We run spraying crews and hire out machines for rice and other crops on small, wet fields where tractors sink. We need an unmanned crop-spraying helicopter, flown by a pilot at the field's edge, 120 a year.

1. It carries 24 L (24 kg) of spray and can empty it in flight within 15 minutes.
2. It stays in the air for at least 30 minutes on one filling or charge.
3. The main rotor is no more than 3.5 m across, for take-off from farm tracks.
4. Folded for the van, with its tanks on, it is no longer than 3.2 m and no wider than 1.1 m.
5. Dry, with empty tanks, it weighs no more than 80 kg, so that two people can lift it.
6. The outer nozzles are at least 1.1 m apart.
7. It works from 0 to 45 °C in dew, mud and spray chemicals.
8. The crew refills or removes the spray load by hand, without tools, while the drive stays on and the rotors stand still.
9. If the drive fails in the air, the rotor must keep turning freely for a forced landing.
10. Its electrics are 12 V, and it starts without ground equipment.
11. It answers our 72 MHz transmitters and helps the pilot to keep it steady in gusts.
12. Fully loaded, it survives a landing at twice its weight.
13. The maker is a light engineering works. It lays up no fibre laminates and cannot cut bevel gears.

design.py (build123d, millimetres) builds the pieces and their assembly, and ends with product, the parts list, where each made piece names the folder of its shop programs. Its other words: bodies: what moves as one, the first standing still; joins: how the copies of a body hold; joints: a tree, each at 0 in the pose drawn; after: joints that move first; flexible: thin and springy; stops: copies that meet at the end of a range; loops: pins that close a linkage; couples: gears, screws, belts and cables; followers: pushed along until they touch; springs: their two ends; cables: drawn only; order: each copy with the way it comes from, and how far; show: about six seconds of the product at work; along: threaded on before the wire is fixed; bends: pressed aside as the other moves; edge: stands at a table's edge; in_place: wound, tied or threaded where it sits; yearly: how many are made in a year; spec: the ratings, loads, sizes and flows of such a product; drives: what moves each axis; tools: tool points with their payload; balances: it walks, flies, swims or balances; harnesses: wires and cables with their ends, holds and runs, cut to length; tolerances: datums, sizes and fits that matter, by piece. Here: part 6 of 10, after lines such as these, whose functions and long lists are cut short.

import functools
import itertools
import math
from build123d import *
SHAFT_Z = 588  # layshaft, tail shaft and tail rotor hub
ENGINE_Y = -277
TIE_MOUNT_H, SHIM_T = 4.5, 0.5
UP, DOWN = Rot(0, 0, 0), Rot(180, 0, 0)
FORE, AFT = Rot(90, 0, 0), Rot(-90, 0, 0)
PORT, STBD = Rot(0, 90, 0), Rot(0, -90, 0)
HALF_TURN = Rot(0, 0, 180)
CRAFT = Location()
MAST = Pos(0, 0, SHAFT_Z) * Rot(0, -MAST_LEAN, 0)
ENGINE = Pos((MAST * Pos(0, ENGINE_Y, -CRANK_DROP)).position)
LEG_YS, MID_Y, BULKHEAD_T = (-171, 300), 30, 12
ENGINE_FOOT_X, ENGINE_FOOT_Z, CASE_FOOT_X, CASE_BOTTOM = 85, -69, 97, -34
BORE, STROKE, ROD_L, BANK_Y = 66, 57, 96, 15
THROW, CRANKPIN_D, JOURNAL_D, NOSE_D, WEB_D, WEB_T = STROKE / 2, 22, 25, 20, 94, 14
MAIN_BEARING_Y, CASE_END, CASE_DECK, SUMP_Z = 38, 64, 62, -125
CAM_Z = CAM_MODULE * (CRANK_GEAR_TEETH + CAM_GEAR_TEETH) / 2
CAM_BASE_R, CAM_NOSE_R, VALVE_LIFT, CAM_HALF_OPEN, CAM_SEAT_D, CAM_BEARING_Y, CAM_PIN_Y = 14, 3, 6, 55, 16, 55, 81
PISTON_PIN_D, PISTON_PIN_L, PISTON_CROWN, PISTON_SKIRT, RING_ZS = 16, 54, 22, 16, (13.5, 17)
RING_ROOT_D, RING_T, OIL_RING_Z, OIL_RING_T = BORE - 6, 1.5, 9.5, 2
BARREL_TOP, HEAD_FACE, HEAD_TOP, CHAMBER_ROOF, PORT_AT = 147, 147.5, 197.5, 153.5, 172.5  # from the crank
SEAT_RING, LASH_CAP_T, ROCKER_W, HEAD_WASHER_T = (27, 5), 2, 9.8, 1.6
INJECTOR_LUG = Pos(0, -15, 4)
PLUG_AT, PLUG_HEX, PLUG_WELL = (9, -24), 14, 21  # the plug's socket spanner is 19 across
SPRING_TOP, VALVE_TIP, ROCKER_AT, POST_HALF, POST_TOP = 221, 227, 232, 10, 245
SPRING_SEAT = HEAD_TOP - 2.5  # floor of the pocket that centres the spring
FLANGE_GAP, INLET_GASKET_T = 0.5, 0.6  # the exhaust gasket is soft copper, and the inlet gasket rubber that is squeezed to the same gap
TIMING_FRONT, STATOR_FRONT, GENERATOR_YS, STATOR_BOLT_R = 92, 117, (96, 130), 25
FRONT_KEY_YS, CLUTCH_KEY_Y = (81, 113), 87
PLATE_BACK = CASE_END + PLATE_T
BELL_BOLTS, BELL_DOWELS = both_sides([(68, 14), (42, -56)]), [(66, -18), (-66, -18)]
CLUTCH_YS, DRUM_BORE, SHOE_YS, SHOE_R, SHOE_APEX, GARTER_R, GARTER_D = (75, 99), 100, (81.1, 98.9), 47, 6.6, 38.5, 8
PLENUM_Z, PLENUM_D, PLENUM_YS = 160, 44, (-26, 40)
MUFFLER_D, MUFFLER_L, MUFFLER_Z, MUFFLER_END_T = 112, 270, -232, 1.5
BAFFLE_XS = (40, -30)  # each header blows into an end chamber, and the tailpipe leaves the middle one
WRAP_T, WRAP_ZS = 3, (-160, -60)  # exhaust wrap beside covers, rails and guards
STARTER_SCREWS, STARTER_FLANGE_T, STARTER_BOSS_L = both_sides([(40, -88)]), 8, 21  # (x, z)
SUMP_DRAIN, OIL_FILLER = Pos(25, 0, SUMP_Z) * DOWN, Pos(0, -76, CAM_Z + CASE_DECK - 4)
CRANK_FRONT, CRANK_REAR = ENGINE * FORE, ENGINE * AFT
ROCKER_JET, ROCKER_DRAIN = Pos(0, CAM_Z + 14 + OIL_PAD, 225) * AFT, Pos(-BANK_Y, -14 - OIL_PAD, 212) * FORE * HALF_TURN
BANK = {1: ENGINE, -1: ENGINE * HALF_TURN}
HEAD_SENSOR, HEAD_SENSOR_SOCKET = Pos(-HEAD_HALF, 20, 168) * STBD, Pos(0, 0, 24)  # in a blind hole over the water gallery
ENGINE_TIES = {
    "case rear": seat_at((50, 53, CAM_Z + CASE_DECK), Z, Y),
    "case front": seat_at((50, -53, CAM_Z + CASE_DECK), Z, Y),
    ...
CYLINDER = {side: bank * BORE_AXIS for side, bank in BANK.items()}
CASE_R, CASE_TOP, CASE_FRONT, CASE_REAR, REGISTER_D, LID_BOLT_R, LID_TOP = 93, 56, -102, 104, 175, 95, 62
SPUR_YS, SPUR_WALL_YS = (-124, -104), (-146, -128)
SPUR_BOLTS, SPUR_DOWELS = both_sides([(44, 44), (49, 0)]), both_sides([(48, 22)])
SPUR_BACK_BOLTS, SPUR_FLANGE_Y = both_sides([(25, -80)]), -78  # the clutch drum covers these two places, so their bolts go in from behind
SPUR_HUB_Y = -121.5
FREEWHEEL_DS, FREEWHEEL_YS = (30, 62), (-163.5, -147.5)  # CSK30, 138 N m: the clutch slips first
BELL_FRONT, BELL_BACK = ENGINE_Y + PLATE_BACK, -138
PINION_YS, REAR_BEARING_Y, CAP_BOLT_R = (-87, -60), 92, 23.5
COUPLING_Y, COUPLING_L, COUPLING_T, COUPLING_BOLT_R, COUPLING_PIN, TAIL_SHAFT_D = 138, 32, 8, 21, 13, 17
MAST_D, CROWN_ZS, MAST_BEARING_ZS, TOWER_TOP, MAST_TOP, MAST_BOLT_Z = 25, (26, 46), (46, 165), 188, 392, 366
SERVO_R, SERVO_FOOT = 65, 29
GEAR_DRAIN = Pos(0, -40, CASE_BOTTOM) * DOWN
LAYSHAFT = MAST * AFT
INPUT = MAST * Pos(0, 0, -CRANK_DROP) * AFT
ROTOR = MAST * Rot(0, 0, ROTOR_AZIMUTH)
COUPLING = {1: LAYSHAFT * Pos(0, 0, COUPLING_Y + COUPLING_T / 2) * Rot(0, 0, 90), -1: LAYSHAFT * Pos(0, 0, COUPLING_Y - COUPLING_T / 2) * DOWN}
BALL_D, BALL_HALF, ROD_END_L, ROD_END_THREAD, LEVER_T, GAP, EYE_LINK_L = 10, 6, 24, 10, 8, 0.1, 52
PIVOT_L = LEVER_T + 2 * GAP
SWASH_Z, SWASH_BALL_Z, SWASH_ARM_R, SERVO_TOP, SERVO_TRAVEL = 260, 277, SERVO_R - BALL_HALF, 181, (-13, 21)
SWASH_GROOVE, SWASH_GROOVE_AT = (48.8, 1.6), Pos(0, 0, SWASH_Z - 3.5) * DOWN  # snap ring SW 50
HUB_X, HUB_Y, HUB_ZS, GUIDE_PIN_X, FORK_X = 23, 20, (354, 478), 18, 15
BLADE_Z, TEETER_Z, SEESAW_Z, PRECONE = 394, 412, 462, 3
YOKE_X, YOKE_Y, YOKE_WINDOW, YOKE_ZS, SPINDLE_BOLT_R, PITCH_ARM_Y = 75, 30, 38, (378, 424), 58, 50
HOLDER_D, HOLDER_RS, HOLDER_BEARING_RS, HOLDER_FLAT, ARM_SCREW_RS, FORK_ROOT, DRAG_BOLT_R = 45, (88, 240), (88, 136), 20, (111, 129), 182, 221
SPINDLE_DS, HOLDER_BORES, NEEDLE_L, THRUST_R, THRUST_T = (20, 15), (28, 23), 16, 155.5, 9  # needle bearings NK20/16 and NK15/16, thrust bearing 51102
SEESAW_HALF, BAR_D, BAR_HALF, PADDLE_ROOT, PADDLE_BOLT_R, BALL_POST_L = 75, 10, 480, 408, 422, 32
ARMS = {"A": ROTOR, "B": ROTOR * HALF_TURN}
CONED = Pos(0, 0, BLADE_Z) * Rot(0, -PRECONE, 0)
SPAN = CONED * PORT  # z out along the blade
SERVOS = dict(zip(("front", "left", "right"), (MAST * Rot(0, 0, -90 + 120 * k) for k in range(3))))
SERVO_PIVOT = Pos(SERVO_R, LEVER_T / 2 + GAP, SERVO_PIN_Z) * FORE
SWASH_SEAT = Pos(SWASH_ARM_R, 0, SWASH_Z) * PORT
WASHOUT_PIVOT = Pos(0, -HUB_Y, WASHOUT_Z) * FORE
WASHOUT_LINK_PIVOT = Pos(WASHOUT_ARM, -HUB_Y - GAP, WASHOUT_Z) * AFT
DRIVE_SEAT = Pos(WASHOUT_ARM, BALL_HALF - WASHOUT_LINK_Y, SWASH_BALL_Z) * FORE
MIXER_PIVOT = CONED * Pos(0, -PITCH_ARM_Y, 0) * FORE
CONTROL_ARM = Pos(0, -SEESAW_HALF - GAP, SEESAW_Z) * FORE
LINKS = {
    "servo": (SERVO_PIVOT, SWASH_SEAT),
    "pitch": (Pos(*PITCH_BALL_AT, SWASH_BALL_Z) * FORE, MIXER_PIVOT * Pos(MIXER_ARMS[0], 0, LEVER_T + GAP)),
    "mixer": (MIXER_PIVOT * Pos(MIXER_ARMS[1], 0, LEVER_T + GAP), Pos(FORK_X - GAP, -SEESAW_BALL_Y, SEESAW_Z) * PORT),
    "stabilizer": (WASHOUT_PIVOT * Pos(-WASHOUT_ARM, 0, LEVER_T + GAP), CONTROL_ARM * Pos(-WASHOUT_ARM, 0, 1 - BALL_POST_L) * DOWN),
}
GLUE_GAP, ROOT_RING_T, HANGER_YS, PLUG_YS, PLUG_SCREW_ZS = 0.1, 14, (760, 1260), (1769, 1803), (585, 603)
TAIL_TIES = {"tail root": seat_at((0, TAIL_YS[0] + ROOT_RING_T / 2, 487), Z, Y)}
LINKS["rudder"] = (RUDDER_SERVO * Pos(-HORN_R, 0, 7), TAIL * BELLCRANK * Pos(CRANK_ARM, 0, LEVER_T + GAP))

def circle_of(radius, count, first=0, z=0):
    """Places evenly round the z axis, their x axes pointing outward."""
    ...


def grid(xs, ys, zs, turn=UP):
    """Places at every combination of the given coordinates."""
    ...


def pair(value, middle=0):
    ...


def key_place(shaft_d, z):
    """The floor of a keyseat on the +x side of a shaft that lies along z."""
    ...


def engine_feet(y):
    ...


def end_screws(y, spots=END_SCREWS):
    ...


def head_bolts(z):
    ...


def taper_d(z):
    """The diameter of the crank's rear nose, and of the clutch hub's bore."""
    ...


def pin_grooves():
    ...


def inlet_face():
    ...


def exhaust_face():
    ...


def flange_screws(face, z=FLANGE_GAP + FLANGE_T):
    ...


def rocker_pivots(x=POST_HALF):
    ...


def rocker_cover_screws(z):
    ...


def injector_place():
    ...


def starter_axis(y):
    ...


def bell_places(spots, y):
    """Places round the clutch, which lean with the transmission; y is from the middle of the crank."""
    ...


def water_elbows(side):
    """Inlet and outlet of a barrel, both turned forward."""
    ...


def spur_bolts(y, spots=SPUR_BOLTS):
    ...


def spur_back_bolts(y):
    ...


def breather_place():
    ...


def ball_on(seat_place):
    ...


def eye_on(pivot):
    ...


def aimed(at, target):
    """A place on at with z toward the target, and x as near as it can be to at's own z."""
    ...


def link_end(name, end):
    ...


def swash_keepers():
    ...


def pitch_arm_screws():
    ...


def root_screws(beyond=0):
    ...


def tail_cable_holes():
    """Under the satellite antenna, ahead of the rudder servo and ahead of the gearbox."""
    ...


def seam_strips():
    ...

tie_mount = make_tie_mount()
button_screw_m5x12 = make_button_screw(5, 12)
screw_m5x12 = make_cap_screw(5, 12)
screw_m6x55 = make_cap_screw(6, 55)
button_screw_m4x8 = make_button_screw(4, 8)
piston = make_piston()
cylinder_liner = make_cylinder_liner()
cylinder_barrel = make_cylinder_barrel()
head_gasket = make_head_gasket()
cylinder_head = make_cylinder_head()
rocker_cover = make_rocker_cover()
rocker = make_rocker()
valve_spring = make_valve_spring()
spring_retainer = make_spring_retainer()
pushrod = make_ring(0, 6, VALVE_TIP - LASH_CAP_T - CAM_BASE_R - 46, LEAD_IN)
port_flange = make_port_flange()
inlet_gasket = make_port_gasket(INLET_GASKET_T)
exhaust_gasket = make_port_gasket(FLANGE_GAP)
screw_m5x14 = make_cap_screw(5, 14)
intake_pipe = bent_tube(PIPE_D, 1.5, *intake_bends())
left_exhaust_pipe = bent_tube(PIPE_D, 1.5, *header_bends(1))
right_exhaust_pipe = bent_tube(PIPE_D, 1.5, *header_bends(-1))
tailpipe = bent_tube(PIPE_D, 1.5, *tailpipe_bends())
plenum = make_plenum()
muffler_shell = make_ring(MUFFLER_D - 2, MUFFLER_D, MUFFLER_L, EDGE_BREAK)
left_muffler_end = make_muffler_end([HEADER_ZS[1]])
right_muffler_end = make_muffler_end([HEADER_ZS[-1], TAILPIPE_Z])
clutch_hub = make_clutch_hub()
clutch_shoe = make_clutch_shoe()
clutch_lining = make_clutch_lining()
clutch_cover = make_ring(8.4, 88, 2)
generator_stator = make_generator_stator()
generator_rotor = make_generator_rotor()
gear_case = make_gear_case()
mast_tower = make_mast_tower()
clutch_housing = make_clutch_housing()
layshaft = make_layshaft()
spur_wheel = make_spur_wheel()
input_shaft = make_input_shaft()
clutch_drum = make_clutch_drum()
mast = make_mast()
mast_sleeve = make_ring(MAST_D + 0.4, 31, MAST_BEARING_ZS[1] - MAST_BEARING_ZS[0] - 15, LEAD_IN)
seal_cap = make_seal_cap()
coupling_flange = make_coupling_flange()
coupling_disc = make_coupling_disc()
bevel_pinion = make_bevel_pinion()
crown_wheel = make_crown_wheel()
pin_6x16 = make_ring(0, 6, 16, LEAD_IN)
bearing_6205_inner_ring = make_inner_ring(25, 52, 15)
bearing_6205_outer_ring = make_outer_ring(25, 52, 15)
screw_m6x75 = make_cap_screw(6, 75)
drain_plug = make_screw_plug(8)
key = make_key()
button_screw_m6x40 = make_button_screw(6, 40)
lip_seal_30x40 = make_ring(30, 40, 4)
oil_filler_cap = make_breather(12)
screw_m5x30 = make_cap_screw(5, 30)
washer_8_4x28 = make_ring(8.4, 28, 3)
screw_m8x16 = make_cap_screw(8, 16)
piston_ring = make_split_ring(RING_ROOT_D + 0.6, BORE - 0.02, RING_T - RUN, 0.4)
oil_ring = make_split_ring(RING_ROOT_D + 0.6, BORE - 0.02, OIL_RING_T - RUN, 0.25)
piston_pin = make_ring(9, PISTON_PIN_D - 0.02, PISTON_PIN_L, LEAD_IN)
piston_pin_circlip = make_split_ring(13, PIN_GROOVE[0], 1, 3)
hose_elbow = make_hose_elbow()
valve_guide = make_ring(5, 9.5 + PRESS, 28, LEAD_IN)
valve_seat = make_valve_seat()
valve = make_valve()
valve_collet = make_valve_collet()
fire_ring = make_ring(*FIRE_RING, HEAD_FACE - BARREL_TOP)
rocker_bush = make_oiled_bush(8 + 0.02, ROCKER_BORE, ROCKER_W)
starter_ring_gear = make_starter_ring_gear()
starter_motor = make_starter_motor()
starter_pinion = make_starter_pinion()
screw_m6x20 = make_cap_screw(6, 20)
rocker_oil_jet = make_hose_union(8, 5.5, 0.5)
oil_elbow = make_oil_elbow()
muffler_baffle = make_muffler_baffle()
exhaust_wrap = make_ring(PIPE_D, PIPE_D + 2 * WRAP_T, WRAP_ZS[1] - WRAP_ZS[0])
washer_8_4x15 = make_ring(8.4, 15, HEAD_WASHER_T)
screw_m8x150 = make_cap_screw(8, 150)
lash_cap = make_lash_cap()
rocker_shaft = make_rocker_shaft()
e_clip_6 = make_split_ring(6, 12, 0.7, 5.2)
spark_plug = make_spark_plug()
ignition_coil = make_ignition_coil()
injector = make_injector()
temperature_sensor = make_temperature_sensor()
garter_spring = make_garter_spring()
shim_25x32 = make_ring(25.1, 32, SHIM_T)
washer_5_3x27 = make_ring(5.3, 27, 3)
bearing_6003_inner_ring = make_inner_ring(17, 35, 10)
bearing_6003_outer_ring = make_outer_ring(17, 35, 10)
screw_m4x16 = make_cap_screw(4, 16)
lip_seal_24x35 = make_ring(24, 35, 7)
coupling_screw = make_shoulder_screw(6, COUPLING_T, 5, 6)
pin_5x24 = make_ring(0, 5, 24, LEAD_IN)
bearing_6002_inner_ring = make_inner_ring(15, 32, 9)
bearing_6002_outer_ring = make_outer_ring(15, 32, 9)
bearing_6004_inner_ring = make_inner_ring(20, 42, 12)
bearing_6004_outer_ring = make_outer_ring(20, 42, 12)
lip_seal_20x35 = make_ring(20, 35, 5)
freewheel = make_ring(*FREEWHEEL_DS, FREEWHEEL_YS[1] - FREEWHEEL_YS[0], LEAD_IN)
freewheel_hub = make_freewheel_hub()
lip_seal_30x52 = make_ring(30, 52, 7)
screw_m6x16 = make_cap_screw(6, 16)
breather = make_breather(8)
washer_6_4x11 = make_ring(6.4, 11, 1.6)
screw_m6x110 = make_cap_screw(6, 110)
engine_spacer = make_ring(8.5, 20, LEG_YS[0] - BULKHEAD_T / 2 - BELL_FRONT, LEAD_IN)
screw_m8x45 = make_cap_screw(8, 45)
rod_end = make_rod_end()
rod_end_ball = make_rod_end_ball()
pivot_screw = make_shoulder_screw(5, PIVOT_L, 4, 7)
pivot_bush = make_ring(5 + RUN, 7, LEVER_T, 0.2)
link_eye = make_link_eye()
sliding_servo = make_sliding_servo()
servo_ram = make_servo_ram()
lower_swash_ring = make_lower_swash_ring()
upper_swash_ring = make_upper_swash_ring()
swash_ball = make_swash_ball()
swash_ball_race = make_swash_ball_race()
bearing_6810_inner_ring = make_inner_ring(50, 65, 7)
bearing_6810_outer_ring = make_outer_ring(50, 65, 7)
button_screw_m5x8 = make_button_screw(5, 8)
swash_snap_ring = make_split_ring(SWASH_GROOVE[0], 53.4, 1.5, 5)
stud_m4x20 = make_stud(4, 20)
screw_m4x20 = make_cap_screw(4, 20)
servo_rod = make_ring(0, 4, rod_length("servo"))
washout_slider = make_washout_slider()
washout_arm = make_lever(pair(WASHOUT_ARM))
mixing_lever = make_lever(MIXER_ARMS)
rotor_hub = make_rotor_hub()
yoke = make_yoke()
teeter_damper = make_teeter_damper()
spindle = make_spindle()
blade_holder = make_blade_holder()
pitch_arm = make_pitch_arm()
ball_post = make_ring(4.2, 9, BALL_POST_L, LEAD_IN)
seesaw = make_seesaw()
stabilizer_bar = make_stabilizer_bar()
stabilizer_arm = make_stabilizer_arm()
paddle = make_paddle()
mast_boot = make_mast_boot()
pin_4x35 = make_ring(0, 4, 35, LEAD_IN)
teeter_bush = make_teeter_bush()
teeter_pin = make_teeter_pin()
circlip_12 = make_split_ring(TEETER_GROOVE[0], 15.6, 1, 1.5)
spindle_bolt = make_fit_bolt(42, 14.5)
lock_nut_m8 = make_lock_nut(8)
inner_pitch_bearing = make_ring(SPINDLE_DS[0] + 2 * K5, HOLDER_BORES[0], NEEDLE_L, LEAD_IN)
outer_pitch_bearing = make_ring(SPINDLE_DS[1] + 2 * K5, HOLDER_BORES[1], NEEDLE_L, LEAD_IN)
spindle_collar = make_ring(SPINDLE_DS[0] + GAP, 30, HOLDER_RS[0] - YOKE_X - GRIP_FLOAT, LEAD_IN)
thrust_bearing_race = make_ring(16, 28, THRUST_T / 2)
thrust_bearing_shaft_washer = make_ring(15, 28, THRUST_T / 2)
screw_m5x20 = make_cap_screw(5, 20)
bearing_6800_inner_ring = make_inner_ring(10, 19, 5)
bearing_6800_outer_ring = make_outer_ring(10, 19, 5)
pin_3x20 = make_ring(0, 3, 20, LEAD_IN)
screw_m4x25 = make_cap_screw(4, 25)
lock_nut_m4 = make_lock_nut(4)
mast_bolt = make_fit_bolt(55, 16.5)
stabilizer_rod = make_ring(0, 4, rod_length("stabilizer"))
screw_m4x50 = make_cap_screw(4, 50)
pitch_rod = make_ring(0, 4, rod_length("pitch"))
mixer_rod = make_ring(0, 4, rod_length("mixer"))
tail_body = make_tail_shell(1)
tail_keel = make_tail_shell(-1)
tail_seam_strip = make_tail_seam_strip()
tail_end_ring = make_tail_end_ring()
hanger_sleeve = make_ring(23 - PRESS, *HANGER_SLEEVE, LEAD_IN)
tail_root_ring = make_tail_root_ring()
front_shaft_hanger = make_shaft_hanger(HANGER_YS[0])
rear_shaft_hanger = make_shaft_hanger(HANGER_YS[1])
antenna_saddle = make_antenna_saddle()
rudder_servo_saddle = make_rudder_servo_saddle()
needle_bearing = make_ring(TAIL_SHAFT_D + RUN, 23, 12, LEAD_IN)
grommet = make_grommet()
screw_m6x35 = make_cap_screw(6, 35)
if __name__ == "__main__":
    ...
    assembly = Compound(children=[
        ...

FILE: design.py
        *[ENGINE * place * button_screw_m6x40 for place in end_screws(-TIMING_FRONT)],  # Button screw M6x40
        CRANK_FRONT * Pos(0, 0, TIMING_FRONT - 4.5) * lip_seal_30x40,  # Lip seal 30x40-1
        ENGINE * OIL_FILLER * oil_filler_cap,  # Oil filler cap-1
        CRANK_FRONT * key_place(NOSE_D, FRONT_KEY_YS[1]) * key,  # Key-2
        CRANK_FRONT * generator_stator,  # Generator stator-1
        *[CRANK_FRONT * place * screw_m5x30 for place in circle_of(STATOR_BOLT_R, 3, 90, STATOR_FRONT)],  # Screw M5x30, thread lock
        CRANK_FRONT * generator_rotor,  # Generator rotor-1
        CRANK_FRONT * Pos(0, 0, GENERATOR_YS[0]) * starter_ring_gear,  # Starter ring gear-1
        CRANK_FRONT * Pos(0, 0, GENERATOR_YS[1]) * washer_8_4x28,  # Washer 8.4x28-1
        CRANK_FRONT * Pos(0, 0, GENERATOR_YS[1] + 3) * screw_m8x16,  # Screw M8x16, thread lock-1
        ENGINE * starter_motor,  # Starter motor-1
        ENGINE * starter_axis(0) * starter_pinion,  # Starter pinion-1
        *[ENGINE * place * screw_m6x20 for place in end_screws(-CASE_END - STARTER_FLANGE_T, STARTER_SCREWS)],  # Screw M6x20, thread lock
        CYLINDER[1] * Pos(0, 0, THROW + ROD_L) * piston,  # Piston-1
        CYLINDER[1] * Pos(0, 0, THROW + ROD_L + OIL_RING_Z + 0.02) * oil_ring,  # Oil ring-1
        *[CYLINDER[1] * place * piston_ring for place in grid(0, 0, [THROW + ROD_L + z + 0.02 for z in RING_ZS])],  # Piston ring
        CYLINDER[1] * Pos(0, 0, THROW + ROD_L) * Pos(-PISTON_PIN_L / 2, 0, 0) * PORT * piston_pin,  # Piston pin-1
        *[CYLINDER[1] * Pos(0, 0, THROW + ROD_L) * place * piston_pin_circlip for place in pin_grooves()],  # Piston pin circlip
        CYLINDER[1] * cylinder_barrel,  # Cylinder barrel-1
        CYLINDER[1] * cylinder_liner,  # Cylinder liner-1
        *[place * hose_elbow for place in water_elbows(1)],  # Hose elbow
        CYLINDER[1] * Pos(0, 0, BARREL_TOP) * head_gasket,  # Head gasket-1
        CYLINDER[1] * Pos(0, 0, BARREL_TOP) * fire_ring,  # Fire ring-1
        CYLINDER[1] * cylinder_head,  # Cylinder head-1
        *[CYLINDER[1] * place * valve_guide for place in grid(pair(BANK_Y), 0, HEAD_TOP - 20)],  # Valve guide
        *[CYLINDER[1] * place * valve_seat for place in grid(pair(BANK_Y), 0, CHAMBER_ROOF)],  # Valve seat
        CYLINDER[1] * Pos(BANK_Y, 0, 0) * valve,  # Valve-1
        CYLINDER[1] * Pos(BANK_Y, 0, SPRING_SEAT) * valve_spring,  # Valve spring-1
        CYLINDER[1] * Pos(BANK_Y, 0, SPRING_TOP) * spring_retainer,  # Spring retainer-1
        *[CYLINDER[1] * Pos(BANK_Y, 0, SPRING_TOP) * place * valve_collet for place in circle_of(0, 2)],  # Valve collet
        CYLINDER[1] * Pos(-BANK_Y, 0, 0) * valve,  # Valve-2
        CYLINDER[1] * Pos(-BANK_Y, 0, SPRING_SEAT) * valve_spring,  # Valve spring-2
        CYLINDER[1] * Pos(-BANK_Y, 0, SPRING_TOP) * spring_retainer,  # Spring retainer-2
        *[CYLINDER[1] * Pos(-BANK_Y, 0, SPRING_TOP) * place * valve_collet for place in circle_of(0, 2)],  # Valve collet
        *[CYLINDER[1] * place * washer_8_4x15 for place in head_bolts(HEAD_TOP)],  # Washer 8.4x15
        *[CYLINDER[1] * place * screw_m8x150 for place in head_bolts(HEAD_TOP + HEAD_WASHER_T)],  # Screw M8x150, thread lock
        CYLINDER[1] * Pos(BANK_Y, CAM_Z, CAM_BASE_R + 46) * pushrod,  # Pushrod-1
        CYLINDER[1] * Pos(BANK_Y, CAM_Z, VALVE_TIP - LASH_CAP_T) * lash_cap,  # Lash cap-1
        CYLINDER[1] * rocker_pivots(POST_HALF + 0.1)[0] * rocker,  # Rocker-1
        CYLINDER[1] * rocker_pivots(POST_HALF + 0.1)[0] * rocker_bush,  # Rocker bush-1
        CYLINDER[1] * Pos(-BANK_Y, CAM_Z, CAM_BASE_R + 46) * pushrod,  # Pushrod-2
        CYLINDER[1] * Pos(-BANK_Y, CAM_Z, VALVE_TIP - LASH_CAP_T) * lash_cap,  # Lash cap-2
        CYLINDER[1] * rocker_pivots(POST_HALF + 0.1)[1] * rocker,  # Rocker-2
        CYLINDER[1] * rocker_pivots(POST_HALF + 0.1)[1] * rocker_bush,  # Rocker bush-2
        CYLINDER[1] * rocker_pivots(0)[0] * rocker_shaft,  # Rocker shaft-1
        CYLINDER[1] * rocker_pivots(POST_HALF + ROCKER_W + 0.2)[1] * e_clip_6,  # E-clip 6-1
        CYLINDER[1] * rocker_cover,  # Rocker cover-1
        CYLINDER[1] * ROCKER_JET * rocker_oil_jet,  # Rocker oil jet-1
        CYLINDER[1] * ROCKER_DRAIN * oil_elbow,  # Oil elbow-1
        *[CYLINDER[1] * place * screw_m5x12 for place in rocker_cover_screws(POST_TOP + 4)],  # Screw M5x12, thread lock
        CYLINDER[1] * Pos(*PLUG_AT, PORT_AT) * spark_plug,  # Spark plug-1
        CYLINDER[1] * Pos(*PLUG_AT, PORT_AT) * ignition_coil,  # Ignition coil-1
        CYLINDER[1] * HEAD_SENSOR * temperature_sensor,  # Temperature sensor-1
        CYLINDER[1] * injector_place() * injector,  # Injector-1
        CYLINDER[1] * injector_place() * INJECTOR_LUG * screw_m5x12,  # Screw M5x12, thread lock-11
        CYLINDER[-1] * Pos(0, 0, THROW + ROD_L) * piston,  # Piston-2
        CYLINDER[-1] * Pos(0, 0, THROW + ROD_L + OIL_RING_Z + 0.02) * oil_ring,  # Oil ring-2
        *[CYLINDER[-1] * place * piston_ring for place in grid(0, 0, [THROW + ROD_L + z + 0.02 for z in RING_ZS])],  # Piston ring
        CYLINDER[-1] * Pos(0, 0, THROW + ROD_L) * Pos(-PISTON_PIN_L / 2, 0, 0) * PORT * piston_pin,  # Piston pin-2
        *[CYLINDER[-1] * Pos(0, 0, THROW + ROD_L) * place * piston_pin_circlip for place in pin_grooves()],  # Piston pin circlip
        CYLINDER[-1] * cylinder_barrel,  # Cylinder barrel-2
        CYLINDER[-1] * cylinder_liner,  # Cylinder liner-2
        *[place * hose_elbow for place in water_elbows(-1)],  # Hose elbow
        CYLINDER[-1] * Pos(0, 0, BARREL_TOP) * head_gasket,  # Head gasket-2
        CYLINDER[-1] * Pos(0, 0, BARREL_TOP) * fire_ring,  # Fire ring-2
        CYLINDER[-1] * cylinder_head,  # Cylinder head-2
        *[CYLINDER[-1] * place * valve_guide for place in grid(pair(BANK_Y), 0, HEAD_TOP - 20)],  # Valve guide
        *[CYLINDER[-1] * place * valve_seat for place in grid(pair(BANK_Y), 0, CHAMBER_ROOF)],  # Valve seat
        CYLINDER[-1] * Pos(BANK_Y, 0, 0) * valve,  # Valve-3
        CYLINDER[-1] * Pos(BANK_Y, 0, SPRING_SEAT) * valve_spring,  # Valve spring-3
        CYLINDER[-1] * Pos(BANK_Y, 0, SPRING_TOP) * spring_retainer,  # Spring retainer-3
        *[CYLINDER[-1] * Pos(BANK_Y, 0, SPRING_TOP) * place * valve_collet for place in circle_of(0, 2)],  # Valve collet
        CYLINDER[-1] * Pos(-BANK_Y, 0, 0) * valve,  # Valve-4
        CYLINDER[-1] * Pos(-BANK_Y, 0, SPRING_SEAT) * valve_spring,  # Valve spring-4
        CYLINDER[-1] * Pos(-BANK_Y, 0, SPRING_TOP) * spring_retainer,  # Spring retainer-4
        *[CYLINDER[-1] * Pos(-BANK_Y, 0, SPRING_TOP) * place * valve_collet for place in circle_of(0, 2)],  # Valve collet
        *[CYLINDER[-1] * place * washer_8_4x15 for place in head_bolts(HEAD_TOP)],  # Washer 8.4x15
        *[CYLINDER[-1] * place * screw_m8x150 for place in head_bolts(HEAD_TOP + HEAD_WASHER_T)],  # Screw M8x150, thread lock
        CYLINDER[-1] * Pos(BANK_Y, CAM_Z, CAM_BASE_R + 46) * pushrod,  # Pushrod-3
        CYLINDER[-1] * Pos(BANK_Y, CAM_Z, VALVE_TIP - LASH_CAP_T) * lash_cap,  # Lash cap-3
        CYLINDER[-1] * rocker_pivots(POST_HALF + 0.1)[0] * rocker,  # Rocker-3
        CYLINDER[-1] * rocker_pivots(POST_HALF + 0.1)[0] * rocker_bush,  # Rocker bush-3
        CYLINDER[-1] * Pos(-BANK_Y, CAM_Z, CAM_BASE_R + 46) * pushrod,  # Pushrod-4
        CYLINDER[-1] * Pos(-BANK_Y, CAM_Z, VALVE_TIP - LASH_CAP_T) * lash_cap,  # Lash cap-4
        CYLINDER[-1] * rocker_pivots(POST_HALF + 0.1)[1] * rocker,  # Rocker-4
        CYLINDER[-1] * rocker_pivots(POST_HALF + 0.1)[1] * rocker_bush,  # Rocker bush-4
        CYLINDER[-1] * rocker_pivots(0)[0] * rocker_shaft,  # Rocker shaft-2
        CYLINDER[-1] * rocker_pivots(POST_HALF + ROCKER_W + 0.2)[1] * e_clip_6,  # E-clip 6-2
        CYLINDER[-1] * rocker_cover,  # Rocker cover-2
        CYLINDER[-1] * ROCKER_JET * rocker_oil_jet,  # Rocker oil jet-2
        CYLINDER[-1] * ROCKER_DRAIN * oil_elbow,  # Oil elbow-2
        *[CYLINDER[-1] * place * screw_m5x12 for place in rocker_cover_screws(POST_TOP + 4)],  # Screw M5x12, thread lock
        CYLINDER[-1] * Pos(*PLUG_AT, PORT_AT) * spark_plug,  # Spark plug-2
        CYLINDER[-1] * Pos(*PLUG_AT, PORT_AT) * ignition_coil,  # Ignition coil-2
        CYLINDER[-1] * injector_place() * injector,  # Injector-2
        CYLINDER[-1] * injector_place() * INJECTOR_LUG * screw_m5x12,  # Screw M5x12, thread lock-14
        # clutch, engaged
        CRANK_REAR * key_place(taper_d(CLUTCH_KEY_Y), CLUTCH_KEY_Y) * key,  # Key-3
        CRANK_REAR * clutch_hub,  # Clutch hub-1
        *[CRANK_REAR * place * clutch_shoe for place in circle_of(0, 3, 60)],  # Clutch shoe
        *[CRANK_REAR * place * clutch_lining for place in circle_of(0, 3, 60)],  # Clutch lining
        CRANK_REAR * Pos(0, 0, SHOE_YS[1] - GARTER_D / 2) * garter_spring,  # Garter spring-1
        CRANK_REAR * Pos(0, 0, CLUTCH_YS[1]) * clutch_cover,  # Clutch cover-1
        CRANK_REAR * Pos(0, 0, CLUTCH_YS[1] + 2) * washer_8_4x28,  # Washer 8.4x28-5
        CRANK_REAR * Pos(0, 0, CLUTCH_YS[1] + 5) * screw_m8x16,  # Screw M8x16, thread lock-2
        # transmission
        MAST * gear_case,  # Gear case-1
        MAST * GEAR_DRAIN * drain_plug,  # Drain plug-3
        LAYSHAFT * layshaft,  # Layshaft-1
        MAST * FORE * bevel_pinion,  # Bevel pinion-1
        LAYSHAFT * Pos(0, 0, PINION_YS[0]) * shim_25x32,  # Shim 25x32-1
        LAYSHAFT * Pos(0, 0, CASE_FRONT) * bearing_6205_inner_ring,  # Bearing 6205 inner ring-1
        LAYSHAFT * Pos(0, 0, CASE_FRONT) * bearing_6205_outer_ring,  # Bearing 6205 outer ring-1
        LAYSHAFT * spur_wheel,  # Spur wheel-1
        LAYSHAFT * Pos(0, 0, SPUR_HUB_Y) * DOWN * washer_5_3x27,  # Washer 5.3x27-1
        LAYSHAFT * Pos(0, 0, SPUR_HUB_Y - 3) * DOWN * button_screw_m5x12,  # Button screw M5x12-19
        LAYSHAFT * Pos(0, 0, REAR_BEARING_Y) * bearing_6003_inner_ring,  # Bearing 6003 inner ring-1
        LAYSHAFT * Pos(0, 0, REAR_BEARING_Y) * bearing_6003_outer_ring,  # Bearing 6003 outer ring-1
        LAYSHAFT * Pos(0, 0, CASE_REAR) * seal_cap,  # Seal cap-1
        *[LAYSHAFT * place * screw_m4x16 for place in circle_of(CAP_BOLT_R, 3, -90, CASE_REAR + 8)],  # Screw M4x16, thread lock
        LAYSHAFT * Pos(0, 0, CASE_REAR + 1) * lip_seal_24x35,  # Lip seal 24x35-1
        LAYSHAFT * Pos(0, 0, COUPLING_Y - COUPLING_T / 2) * coupling_disc,  # Coupling disc-1
        COUPLING[-1] * coupling_flange,  # Coupling flange-1
        COUPLING[1] * coupling_flange,  # Coupling flange-2
        *[COUPLING[-1] * place * coupling_screw for place in grid(pair(COUPLING_BOLT_R), 0, -COUPLING_T, DOWN)],  # Coupling screw, thread lock
        *[COUPLING[1] * place * coupling_screw for place in grid(pair(COUPLING_BOLT_R), 0, -COUPLING_T, DOWN)],  # Coupling screw, thread lock
        COUPLING[-1] * Pos(0, -12, COUPLING_PIN) * AFT * pin_5x24,  # Pin 5x24-1
        INPUT * input_shaft,  # Input shaft-1
        INPUT * Pos(0, 0, CASE_FRONT) * bearing_6002_inner_ring,  # Bearing 6002 inner ring-1
        INPUT * Pos(0, 0, CASE_FRONT) * bearing_6002_outer_ring,  # Bearing 6002 outer ring-1
        INPUT * Pos(0, 0, SPUR_WALL_YS[1] - 12) * bearing_6004_inner_ring,  # Bearing 6004 inner ring-1
        INPUT * Pos(0, 0, SPUR_WALL_YS[1] - 12) * bearing_6004_outer_ring,  # Bearing 6004 outer ring-1
        *[MAST * place * pin_6x16 for place in spur_bolts(CASE_FRONT + 8, SPUR_DOWELS)],  # Pin 6x16
        MAST * clutch_housing,  # Clutch housing-1
        *[MAST * place * screw_m6x55 for place in spur_bolts(SPUR_WALL_YS[0])],  # Screw M6x55, thread lock
        *[MAST * place * screw_m6x35 for place in spur_back_bolts(SPUR_FLANGE_Y)],  # Screw M6x35, thread lock
        INPUT * Pos(0, 0, SPUR_WALL_YS[0]) * lip_seal_20x35,  # Lip seal 20x35-1
        INPUT * clutch_drum,  # Clutch drum-1
        INPUT * Pos(0, 0, FREEWHEEL_YS[0]) * freewheel,  # Freewheel-1
        INPUT * freewheel_hub,  # Freewheel hub-1
        MAST * mast_tower,  # Mast tower-1
        MAST * Pos(0, 0, MAST_BEARING_ZS[1]) * bearing_6205_inner_ring,  # Bearing 6205 inner ring-2
        MAST * Pos(0, 0, MAST_BEARING_ZS[1]) * bearing_6205_outer_ring,  # Bearing 6205 outer ring-2
        ROTOR * mast,  # Mast-1
        MAST * Pos(0, 0, MAST_BEARING_ZS[0] + 15) * mast_sleeve,  # Mast sleeve-1
        MAST * Pos(0, 0, MAST_BEARING_ZS[0]) * bearing_6205_inner_ring,  # Bearing 6205 inner ring-3
        MAST * Pos(0, 0, MAST_BEARING_ZS[0]) * bearing_6205_outer_ring,  # Bearing 6205 outer ring-3
        MAST * Pos(0, 0, CROWN_ZS[1] - SHIM_T) * shim_25x32,  # Shim 25x32-2
        ROTOR * crown_wheel,  # Crown wheel-1
        MAST * DOWN * Pos(0, 0, -CROWN_ZS[0]) * washer_8_4x28,  # Washer 8.4x28-2
        MAST * DOWN * Pos(0, 0, -CROWN_ZS[0] + 3) * screw_m8x16,  # Screw M8x16, thread lock-3
        MAST * Pos(0, 0, TOWER_TOP - 7.5) * lip_seal_30x52,  # Lip seal 30x52-1
        *[MAST * place * screw_m6x16 for place in circle_of(LID_BOLT_R, 6, z=LID_TOP)],  # Screw M6x16, thread lock
        MAST * breather_place() * breather,  # Breather-1
        *[ENGINE * place * pin_6x16 for place in bell_places(BELL_DOWELS, PLATE_BACK - 8)],  # Pin 6x16
        *[ENGINE * place * washer_6_4x11 for place in bell_places(BELL_BOLTS, BELL_BACK - ENGINE_Y)],  # Washer 6.4x11
        *[ENGINE * place * screw_m6x75 for place in bell_places(BELL_BOLTS, BELL_BACK - ENGINE_Y + 1.6)],  # Screw M6x75, thread lock
        # intake and exhaust
        ENGINE * Pos(0, 0, PLENUM_Z) * AFT * plenum,  # Plenum-1
        BANK[1] * intake_pipe,  # Intake pipe-1
        CYLINDER[1] * inlet_face() * inlet_gasket,  # Inlet gasket-1
        CYLINDER[1] * inlet_face() * Pos(0, 0, FLANGE_GAP) * port_flange,  # Port flange-1
        BANK[-1] * intake_pipe,  # Intake pipe-2
        CYLINDER[-1] * inlet_face() * inlet_gasket,  # Inlet gasket-2
        CYLINDER[-1] * inlet_face() * Pos(0, 0, FLANGE_GAP) * port_flange,  # Port flange-2
        ENGINE * Pos(-MUFFLER_L / 2, 0, MUFFLER_Z) * PORT * muffler_shell,  # Muffler shell-1
        ENGINE * Pos(BAFFLE_XS[0], 0, MUFFLER_Z) * Plane.YZ.location * HALF_TURN * muffler_baffle,  # Muffler baffle-1
        ENGINE * Pos(BAFFLE_XS[1], 0, MUFFLER_Z) * Plane.YZ.location * muffler_baffle,  # Muffler baffle-2
        ENGINE * Pos(1 * (MUFFLER_L / 2 - 2), 0, MUFFLER_Z) * Plane.YZ.location * left_muffler_end,  # Left muffler end-1
        BANK[1] * left_exhaust_pipe,  # Left exhaust pipe-1
        CYLINDER[1] * exhaust_face() * exhaust_gasket,  # Exhaust gasket-1
        CYLINDER[1] * exhaust_face() * Pos(0, 0, FLANGE_GAP) * port_flange,  # Port flange-3
        ENGINE * Pos(-1 * (MUFFLER_L / 2 - 2), 0, MUFFLER_Z) * Plane.YZ.location * right_muffler_end,  # Right muffler end-1
        BANK[-1] * right_exhaust_pipe,  # Right exhaust pipe-1
        CYLINDER[-1] * exhaust_face() * exhaust_gasket,  # Exhaust gasket-2
        CYLINDER[-1] * exhaust_face() * Pos(0, 0, FLANGE_GAP) * port_flange,  # Port flange-4
        ENGINE * tailpipe,  # Tailpipe-1
        *[CYLINDER[1] * place * screw_m5x14 for place in [flange_screws(face)[0] for face in (inlet_face(), exhaust_face())]],  # Screw M5x14, thread lock
        *[CYLINDER[1] * place * screw_m5x14 for place in [flange_screws(face)[1] for face in (inlet_face(), exhaust_face())]],  # Screw M5x14, thread lock
        *[CYLINDER[-1] * place * screw_m5x14 for place in [flange_screws(face)[0] for face in (inlet_face(), exhaust_face())]],  # Screw M5x14, thread lock
        *[CYLINDER[-1] * place * screw_m5x14 for place in [flange_screws(face)[1] for face in (inlet_face(), exhaust_face())]],  # Screw M5x14, thread lock
        BANK[1] * Pos(PORT_AT, 0, WRAP_ZS[0]) * exhaust_wrap,  # Exhaust wrap-1
        BANK[-1] * Pos(PORT_AT, 0, WRAP_ZS[0]) * exhaust_wrap,  # Exhaust wrap-2
        *[MAST * place * screw_m6x110 for place in grid(pair(CASE_FOOT_X), MID_Y, CASE_TOP)],  # Screw M6x110, thread lock
        engine_feet(BELL_FRONT)[0] * engine_spacer,  # Engine spacer-1
        engine_feet(BELL_FRONT)[1] * engine_spacer,  # Engine spacer-2
        *[place * screw_m8x45 for place in engine_feet(LEG_YS[0] + BULKHEAD_T / 2)],  # Screw M8x45, thread lock
        *[ENGINE * place * tie_mount for place in list(ENGINE_TIES.values())],  # Tie mount
        # servos and swashplate
        SERVOS["front"] * sliding_servo,  # Sliding servo-1
        SERVOS["front"] * servo_ram,  # Servo ram-1
        *[SERVOS["front"] * place * screw_m5x12 for place in grid(SERVO_R, pair(SERVO_FOOT), LID_TOP + 5)],  # Screw M5x12, thread lock
        SERVOS["left"] * sliding_servo,  # Sliding servo-2
        SERVOS["left"] * servo_ram,  # Servo ram-2
        *[SERVOS["left"] * place * screw_m5x12 for place in grid(SERVO_R, pair(SERVO_FOOT), LID_TOP + 5)],  # Screw M5x12, thread lock
        SERVOS["right"] * sliding_servo,  # Sliding servo-3
        SERVOS["right"] * servo_ram,  # Servo ram-3
        *[SERVOS["right"] * place * screw_m5x12 for place in grid(SERVO_R, pair(SERVO_FOOT), LID_TOP + 5)],  # Screw M5x12, thread lock
        ROTOR * upper_swash_ring,  # Upper swash ring-1
        MAST * Pos(0, 0, SWASH_BALL_Z) * swash_ball,  # Swash ball-1
        MAST * Pos(0, 0, SWASH_BALL_Z) * swash_ball_race,  # Swash ball race-1
        SERVOS["front"] * lower_swash_ring,  # Lower swash ring-1
        MAST * Pos(0, 0, SWASH_Z - 3.5) * bearing_6810_inner_ring,  # Bearing 6810 inner ring-1
        MAST * Pos(0, 0, SWASH_Z - 3.5) * bearing_6810_outer_ring,  # Bearing 6810 outer ring-1
        *[SERVOS["front"] * place * button_screw_m5x8 for place in swash_keepers()],  # Button screw M5x8
        ROTOR * SWASH_GROOVE_AT * swash_snap_ring,  # Swash snap ring-1
        SERVOS["front"] * aimed(eye_on(SERVO_PIVOT), ball_on(SWASH_SEAT)) * link_eye,  # Link eye-1
        SERVOS["front"] * SERVO_PIVOT * Pos(0, 0, GAP) * pivot_bush,  # Pivot bush-1
        SERVOS["front"] * aimed(eye_on(SERVO_PIVOT), ball_on(SWASH_SEAT)) * Pos(0, 0, 37) * stud_m4x20,  # Stud M4x20-1
        SERVOS["front"] * aimed(ball_on(SWASH_SEAT), eye_on(SERVO_PIVOT)) * rod_end,  # Rod end-1
        SERVOS["front"] * ball_on(SWASH_SEAT) * rod_end_ball,  # Rod end ball-1
        SERVOS["front"] * SERVO_PIVOT * Pos(0, 0, PIVOT_L) * pivot_screw,  # Pivot screw, thread lock-1
        SERVOS["front"] * SWASH_SEAT * Pos(0, 0, 2 * BALL_HALF) * screw_m4x20,  # Screw M4x20, thread lock-1
        SERVOS["left"] * link_end("servo", 0) * Pos(0, 0, ROD_END_L - ROD_END_THREAD + 1) * servo_rod,  # Servo rod-1
        SERVOS["left"] * link_end("servo", 0) * rod_end,  # Rod end-2
        SERVOS["left"] * ball_on(LINKS["servo"][0]) * rod_end_ball,  # Rod end ball-2
        SERVOS["left"] * link_end("servo", 1) * rod_end,  # Rod end-3
        SERVOS["left"] * ball_on(LINKS["servo"][1]) * rod_end_ball,  # Rod end ball-3
        SERVOS["left"] * LINKS["servo"][0] * Pos(0, 0, 2 * BALL_HALF) * screw_m4x20,  # Screw M4x20, thread lock-2
        SERVOS["left"] * LINKS["servo"][1] * Pos(0, 0, 2 * BALL_HALF) * screw_m4x20,  # Screw M4x20, thread lock-3
        SERVOS["right"] * link_end("servo", 0) * Pos(0, 0, ROD_END_L - ROD_END_THREAD + 1) * servo_rod,  # Servo rod-2
        SERVOS["right"] * link_end("servo", 0) * rod_end,  # Rod end-4
        SERVOS["right"] * ball_on(LINKS["servo"][0]) * rod_end_ball,  # Rod end ball-4
        SERVOS["right"] * link_end("servo", 1) * rod_end,  # Rod end-5
        SERVOS["right"] * ball_on(LINKS["servo"][1]) * rod_end_ball,  # Rod end ball-5
        SERVOS["right"] * LINKS["servo"][0] * Pos(0, 0, 2 * BALL_HALF) * screw_m4x20,  # Screw M4x20, thread lock-4
        SERVOS["right"] * LINKS["servo"][1] * Pos(0, 0, 2 * BALL_HALF) * screw_m4x20,  # Screw M4x20, thread lock-5
        # rotor head
        ROTOR * washout_slider,  # Washout slider-1
        ROTOR * mast_boot,  # Mast boot-1
        ARMS["A"] * WASHOUT_PIVOT * washout_arm,  # Washout arm-1
        ARMS["A"] * WASHOUT_PIVOT * Pos(0, 0, GAP) * pivot_bush,  # Pivot bush-2
        ARMS["A"] * WASHOUT_PIVOT * Pos(0, 0, PIVOT_L) * pivot_screw,  # Pivot screw, thread lock-2
        ARMS["B"] * WASHOUT_PIVOT * washout_arm,  # Washout arm-2
        ARMS["B"] * WASHOUT_PIVOT * Pos(0, 0, GAP) * pivot_bush,  # Pivot bush-3
        ARMS["B"] * WASHOUT_PIVOT * Pos(0, 0, PIVOT_L) * pivot_screw,  # Pivot screw, thread lock-3
        ARMS["A"] * aimed(eye_on(WASHOUT_LINK_PIVOT), ball_on(DRIVE_SEAT)) * link_eye,  # Link eye-2
        ARMS["A"] * WASHOUT_LINK_PIVOT * Pos(0, 0, GAP) * pivot_bush,  # Pivot bush-4
        ARMS["A"] * aimed(eye_on(WASHOUT_LINK_PIVOT), ball_on(DRIVE_SEAT)) * Pos(0, 0, 37) * stud_m4x20,  # Stud M4x20-2
        ARMS["A"] * aimed(ball_on(DRIVE_SEAT), eye_on(WASHOUT_LINK_PIVOT)) * rod_end,  # Rod end-6
        ARMS["A"] * ball_on(DRIVE_SEAT) * rod_end_ball,  # Rod end ball-6
        ARMS["A"] * WASHOUT_LINK_PIVOT * Pos(0, 0, PIVOT_L) * pivot_screw,  # Pivot screw, thread lock-4
        ARMS["A"] * DRIVE_SEAT * Pos(0, 0, 2 * BALL_HALF) * screw_m4x20,  # Screw M4x20, thread lock-6
        ARMS["B"] * aimed(eye_on(WASHOUT_LINK_PIVOT), ball_on(DRIVE_SEAT)) * link_eye,  # Link eye-3
        ARMS["B"] * WASHOUT_LINK_PIVOT * Pos(0, 0, GAP) * pivot_bush,  # Pivot bush-5
        ARMS["B"] * aimed(eye_on(WASHOUT_LINK_PIVOT), ball_on(DRIVE_SEAT)) * Pos(0, 0, 37) * stud_m4x20,  # Stud M4x20-3
        ARMS["B"] * aimed(ball_on(DRIVE_SEAT), eye_on(WASHOUT_LINK_PIVOT)) * rod_end,  # Rod end-7
        ARMS["B"] * ball_on(DRIVE_SEAT) * rod_end_ball,  # Rod end ball-7
        ARMS["B"] * WASHOUT_LINK_PIVOT * Pos(0, 0, PIVOT_L) * pivot_screw,  # Pivot screw, thread lock-5
        ARMS["B"] * DRIVE_SEAT * Pos(0, 0, 2 * BALL_HALF) * screw_m4x20,  # Screw M4x20, thread lock-7
        ROTOR * rotor_hub,  # Rotor hub-1
        *[ROTOR * place * pin_4x35 for place in grid(pair(GUIDE_PIN_X), 0, HUB_ZS[0] + 9, DOWN)],  # Pin 4x35
        ROTOR * yoke,  # Yoke-1
        ARMS["A"] * Pos(0, -HUB_Y - GAP, TEETER_Z) * FORE * teeter_bush,  # Teeter bush-1
        ARMS["A"] * teeter_damper,  # Teeter damper-1
        ARMS["B"] * Pos(0, -HUB_Y - GAP, TEETER_Z) * FORE * teeter_bush,  # Teeter bush-2
        ARMS["B"] * teeter_damper,  # Teeter damper-2
        ROTOR * Pos(0, 0, TEETER_Z) * AFT * teeter_pin,  # Teeter pin-1

        *[place * Pos(0, YOKE_Y + 2 * GAP, TEETER_Z) * AFT * circlip_12 for place in ARMS.values()],  # Circlip 12
        ARMS["A"] * SPAN * spindle,  # Spindle-1
        ARMS["A"] * SPAN * Pos(0, 0, YOKE_X) * spindle_collar,  # Spindle collar-1
        ARMS["A"] * CONED * Pos(SPINDLE_BOLT_R, 0, 15) * spindle_bolt,  # Spindle bolt-1
        ARMS["A"] * CONED * Pos(SPINDLE_BOLT_R, 0, -15) * DOWN * lock_nut_m8,  # Lock nut M8-1
        ARMS["A"] * SPAN * blade_holder,  # Blade holder-1
        ARMS["A"] * SPAN * Pos(0, 0, HOLDER_BEARING_RS[0]) * inner_pitch_bearing,  # Inner pitch bearing-1
        ARMS["A"] * SPAN * Pos(0, 0, HOLDER_BEARING_RS[1]) * outer_pitch_bearing,  # Outer pitch bearing-1
        ARMS["A"] * SPAN * Pos(0, 0, THRUST_R) * thrust_bearing_race,  # Thrust bearing race-1
        ARMS["A"] * SPAN * Pos(0, 0, THRUST_R + THRUST_T / 2) * thrust_bearing_shaft_washer,  # Thrust bearing shaft washer-1
        ARMS["A"] * SPAN * Pos(0, 0, THRUST_R + THRUST_T) * washer_8_4x28,  # Washer 8.4x28-3
        ARMS["A"] * SPAN * Pos(0, 0, THRUST_R + THRUST_T + 3) * screw_m8x16,  # Screw M8x16, thread lock-4
        ARMS["A"] * CONED * pitch_arm,  # Pitch arm-1
        *[ARMS["A"] * CONED * place * screw_m5x20 for place in pitch_arm_screws()],  # Screw M5x20, thread lock
        ARMS["A"] * MIXER_PIVOT * mixing_lever,  # Mixing lever-1
        ARMS["A"] * MIXER_PIVOT * Pos(0, 0, GAP) * pivot_bush,  # Pivot bush-6
        ARMS["A"] * MIXER_PIVOT * Pos(0, 0, PIVOT_L) * pivot_screw,  # Pivot screw, thread lock-6
        ARMS["B"] * SPAN * spindle,  # Spindle-2
        ARMS["B"] * SPAN * Pos(0, 0, YOKE_X) * spindle_collar,  # Spindle collar-2
        ARMS["B"] * CONED * Pos(SPINDLE_BOLT_R, 0, 15) * spindle_bolt,  # Spindle bolt-2
        ARMS["B"] * CONED * Pos(SPINDLE_BOLT_R, 0, -15) * DOWN * lock_nut_m8,  # Lock nut M8-2
        ARMS["B"] * SPAN * blade_holder,  # Blade holder-2
        ARMS["B"] * SPAN * Pos(0, 0, HOLDER_BEARING_RS[0]) * inner_pitch_bearing,  # Inner pitch bearing-2
        ARMS["B"] * SPAN * Pos(0, 0, HOLDER_BEARING_RS[1]) * outer_pitch_bearing,  # Outer pitch bearing-2
        ARMS["B"] * SPAN * Pos(0, 0, THRUST_R) * thrust_bearing_race,  # Thrust bearing race-2
        ARMS["B"] * SPAN * Pos(0, 0, THRUST_R + THRUST_T / 2) * thrust_bearing_shaft_washer,  # Thrust bearing shaft washer-2
        ARMS["B"] * SPAN * Pos(0, 0, THRUST_R + THRUST_T) * washer_8_4x28,  # Washer 8.4x28-4
        ARMS["B"] * SPAN * Pos(0, 0, THRUST_R + THRUST_T + 3) * screw_m8x16,  # Screw M8x16, thread lock-5
        ARMS["B"] * CONED * pitch_arm,  # Pitch arm-2
        *[ARMS["B"] * CONED * place * screw_m5x20 for place in pitch_arm_screws()],  # Screw M5x20, thread lock
        ARMS["B"] * MIXER_PIVOT * mixing_lever,  # Mixing lever-2
        ARMS["B"] * MIXER_PIVOT * Pos(0, 0, GAP) * pivot_bush,  # Pivot bush-7
        ARMS["B"] * MIXER_PIVOT * Pos(0, 0, PIVOT_L) * pivot_screw,  # Pivot screw, thread lock-7
        ARMS["A"] * Pos(FORK_X, 0, SEESAW_Z) * PORT * pivot_bush,  # Pivot bush-8
        ARMS["B"] * Pos(FORK_X, 0, SEESAW_Z) * PORT * pivot_bush,  # Pivot bush-9
        ROTOR * Pos(0, 0, SEESAW_Z) * FORE * seesaw,  # Seesaw-1
        ARMS["A"] * Pos(FORK_X - GAP, 0, SEESAW_Z) * PORT * Pos(0, 0, PIVOT_L) * pivot_screw,  # Pivot screw, thread lock-8
        ARMS["A"] * Pos(0, 5 - SEESAW_HALF, SEESAW_Z) * FORE * bearing_6800_inner_ring,  # Bearing 6800 inner ring-1
        ARMS["A"] * Pos(0, 5 - SEESAW_HALF, SEESAW_Z) * FORE * bearing_6800_outer_ring,  # Bearing 6800 outer ring-1
        ARMS["B"] * Pos(FORK_X - GAP, 0, SEESAW_Z) * PORT * Pos(0, 0, PIVOT_L) * pivot_screw,  # Pivot screw, thread lock-9
        ARMS["B"] * Pos(0, 5 - SEESAW_HALF, SEESAW_Z) * FORE * bearing_6800_inner_ring,  # Bearing 6800 inner ring-2
        ARMS["B"] * Pos(0, 5 - SEESAW_HALF, SEESAW_Z) * FORE * bearing_6800_outer_ring,  # Bearing 6800 outer ring-2
        ROTOR * Pos(0, 0, SEESAW_Z) * FORE * stabilizer_bar,  # Stabilizer bar-1
        ARMS["A"] * CONTROL_ARM * stabilizer_arm,  # Stabilizer arm-1
        ARMS["A"] * CONTROL_ARM * Pos(0, -10, 5) * AFT * pin_3x20,  # Pin 3x20-1
        ARMS["A"] * Pos(0, 0, SEESAW_Z) * Rot(0, 0, -90) * paddle,  # Paddle-1
        ARMS["A"] * Pos(0, -PADDLE_BOLT_R, SEESAW_Z + 9) * screw_m4x25,  # Screw M4x25, thread lock-1
        ARMS["A"] * Pos(0, -PADDLE_BOLT_R, SEESAW_Z - 9) * DOWN * lock_nut_m4,  # Lock nut M4-1
        ARMS["B"] * CONTROL_ARM * stabilizer_arm,  # Stabilizer arm-2
        ARMS["B"] * CONTROL_ARM * Pos(0, -10, 5) * AFT * pin_3x20,  # Pin 3x20-2
        ARMS["B"] * Pos(0, 0, SEESAW_Z) * Rot(0, 0, -90) * paddle,  # Paddle-2
        ARMS["B"] * Pos(0, -PADDLE_BOLT_R, SEESAW_Z + 9) * screw_m4x25,  # Screw M4x25, thread lock-2
        ARMS["B"] * Pos(0, -PADDLE_BOLT_R, SEESAW_Z - 9) * DOWN * lock_nut_m4,  # Lock nut M4-2
        ROTOR * Pos(0, HUB_Y, MAST_BOLT_Z) * AFT * mast_bolt,  # Mast bolt-1
        ROTOR * Pos(0, -HUB_Y, MAST_BOLT_Z) * FORE * lock_nut_m8,  # Lock nut M8-3
        ARMS["A"] * LINKS["stabilizer"][1] * DOWN * ball_post,  # Ball post-1
        ARMS["A"] * link_end("stabilizer", 0) * Pos(0, 0, ROD_END_L - ROD_END_THREAD + 1) * stabilizer_rod,  # Stabilizer rod-1
        ARMS["A"] * link_end("stabilizer", 0) * rod_end,  # Rod end-8
        ARMS["A"] * ball_on(LINKS["stabilizer"][0]) * rod_end_ball,  # Rod end ball-8
        ARMS["A"] * link_end("stabilizer", 1) * rod_end,  # Rod end-9
        ARMS["A"] * ball_on(LINKS["stabilizer"][1]) * rod_end_ball,  # Rod end ball-9
        ARMS["A"] * LINKS["stabilizer"][0] * Pos(0, 0, 2 * BALL_HALF) * screw_m4x20,  # Screw M4x20, thread lock-8
        ARMS["A"] * LINKS["stabilizer"][1] * Pos(0, 0, 2 * BALL_HALF) * screw_m4x50,  # Screw M4x50, thread lock-1
        ARMS["A"] * link_end("pitch", 0) * Pos(0, 0, ROD_END_L - ROD_END_THREAD + 1) * pitch_rod,  # Pitch rod-1
        ARMS["A"] * link_end("pitch", 0) * rod_end,  # Rod end-10
        ARMS["A"] * ball_on(LINKS["pitch"][0]) * rod_end_ball,  # Rod end ball-10
        ARMS["A"] * link_end("pitch", 1) * rod_end,  # Rod end-11
        ARMS["A"] * ball_on(LINKS["pitch"][1]) * rod_end_ball,  # Rod end ball-11
        ARMS["A"] * LINKS["pitch"][0] * Pos(0, 0, 2 * BALL_HALF) * screw_m4x20,  # Screw M4x20, thread lock-9
        ARMS["A"] * LINKS["pitch"][1] * Pos(0, 0, 2 * BALL_HALF) * screw_m4x20,  # Screw M4x20, thread lock-10
        ARMS["A"] * link_end("mixer", 0) * Pos(0, 0, ROD_END_L - ROD_END_THREAD + 1) * mixer_rod,  # Mixer rod-1
        ARMS["A"] * link_end("mixer", 0) * rod_end,  # Rod end-12
        ARMS["A"] * ball_on(LINKS["mixer"][0]) * rod_end_ball,  # Rod end ball-12
        ARMS["A"] * link_end("mixer", 1) * rod_end,  # Rod end-13
        ARMS["A"] * ball_on(LINKS["mixer"][1]) * rod_end_ball,  # Rod end ball-13
        ARMS["A"] * LINKS["mixer"][0] * Pos(0, 0, 2 * BALL_HALF) * screw_m4x20,  # Screw M4x20, thread lock-11
        ARMS["A"] * LINKS["mixer"][1] * Pos(0, 0, 2 * BALL_HALF) * screw_m4x20,  # Screw M4x20, thread lock-12
        ARMS["B"] * LINKS["stabilizer"][1] * DOWN * ball_post,  # Ball post-2
        ARMS["B"] * link_end("stabilizer", 0) * Pos(0, 0, ROD_END_L - ROD_END_THREAD + 1) * stabilizer_rod,  # Stabilizer rod-2
        ARMS["B"] * link_end("stabilizer", 0) * rod_end,  # Rod end-14
        ARMS["B"] * ball_on(LINKS["stabilizer"][0]) * rod_end_ball,  # Rod end ball-14
        ARMS["B"] * link_end("stabilizer", 1) * rod_end,  # Rod end-15
        ARMS["B"] * ball_on(LINKS["stabilizer"][1]) * rod_end_ball,  # Rod end ball-15
        ARMS["B"] * LINKS["stabilizer"][0] * Pos(0, 0, 2 * BALL_HALF) * screw_m4x20,  # Screw M4x20, thread lock-13
        ARMS["B"] * LINKS["stabilizer"][1] * Pos(0, 0, 2 * BALL_HALF) * screw_m4x50,  # Screw M4x50, thread lock-2
        ARMS["B"] * link_end("pitch", 0) * Pos(0, 0, ROD_END_L - ROD_END_THREAD + 1) * pitch_rod,  # Pitch rod-2
        ARMS["B"] * link_end("pitch", 0) * rod_end,  # Rod end-16
        ARMS["B"] * ball_on(LINKS["pitch"][0]) * rod_end_ball,  # Rod end ball-16
        ARMS["B"] * link_end("pitch", 1) * rod_end,  # Rod end-17
        ARMS["B"] * ball_on(LINKS["pitch"][1]) * rod_end_ball,  # Rod end ball-17
        ARMS["B"] * LINKS["pitch"][0] * Pos(0, 0, 2 * BALL_HALF) * screw_m4x20,  # Screw M4x20, thread lock-14
        ARMS["B"] * LINKS["pitch"][1] * Pos(0, 0, 2 * BALL_HALF) * screw_m4x20,  # Screw M4x20, thread lock-15
        ARMS["B"] * link_end("mixer", 0) * Pos(0, 0, ROD_END_L - ROD_END_THREAD + 1) * mixer_rod,  # Mixer rod-2
        ARMS["B"] * link_end("mixer", 0) * rod_end,  # Rod end-18
        ARMS["B"] * ball_on(LINKS["mixer"][0]) * rod_end_ball,  # Rod end ball-18
        ARMS["B"] * link_end("mixer", 1) * rod_end,  # Rod end-19
        ARMS["B"] * ball_on(LINKS["mixer"][1]) * rod_end_ball,  # Rod end ball-19
        ARMS["B"] * LINKS["mixer"][0] * Pos(0, 0, 2 * BALL_HALF) * screw_m4x20,  # Screw M4x20, thread lock-16
        ARMS["B"] * LINKS["mixer"][1] * Pos(0, 0, 2 * BALL_HALF) * screw_m4x20,  # Screw M4x20, thread lock-17
        # tail body
        CRAFT * tail_body,  # Tail body-1
        CRAFT * tail_keel,  # Tail keel-1
        *[place * tail_seam_strip for place in seam_strips()],  # Tail seam strip
        CRAFT * tail_end_ring,  # Tail end ring-1
        *[place * button_screw_m4x8 for place in root_screws()],  # Button screw M4x8
        CRAFT * rear_shaft_hanger,  # Rear shaft hanger-1
        Pos(0, HANGER_YS[1] - 6, SHAFT_Z) * AFT * hanger_sleeve,  # Hanger sleeve-1
        Pos(0, HANGER_YS[1] - 6, SHAFT_Z) * AFT * needle_bearing,  # Needle bearing-1
        CRAFT * front_shaft_hanger,  # Front shaft hanger-1
        Pos(0, HANGER_YS[0] - 6, SHAFT_Z) * AFT * hanger_sleeve,  # Hanger sleeve-2
        Pos(0, HANGER_YS[0] - 6, SHAFT_Z) * AFT * needle_bearing,  # Needle bearing-2
        CRAFT * tail_root_ring,  # Tail root ring-1
        *[place * tie_mount for place in list(TAIL_TIES.values())],  # Tie mount
        *[place * grommet for place in tail_cable_holes()[1:]],  # Grommet
        CRAFT * antenna_saddle,  # Antenna saddle-1
        CRAFT * rudder_servo_saddle,  # Rudder servo saddle-1
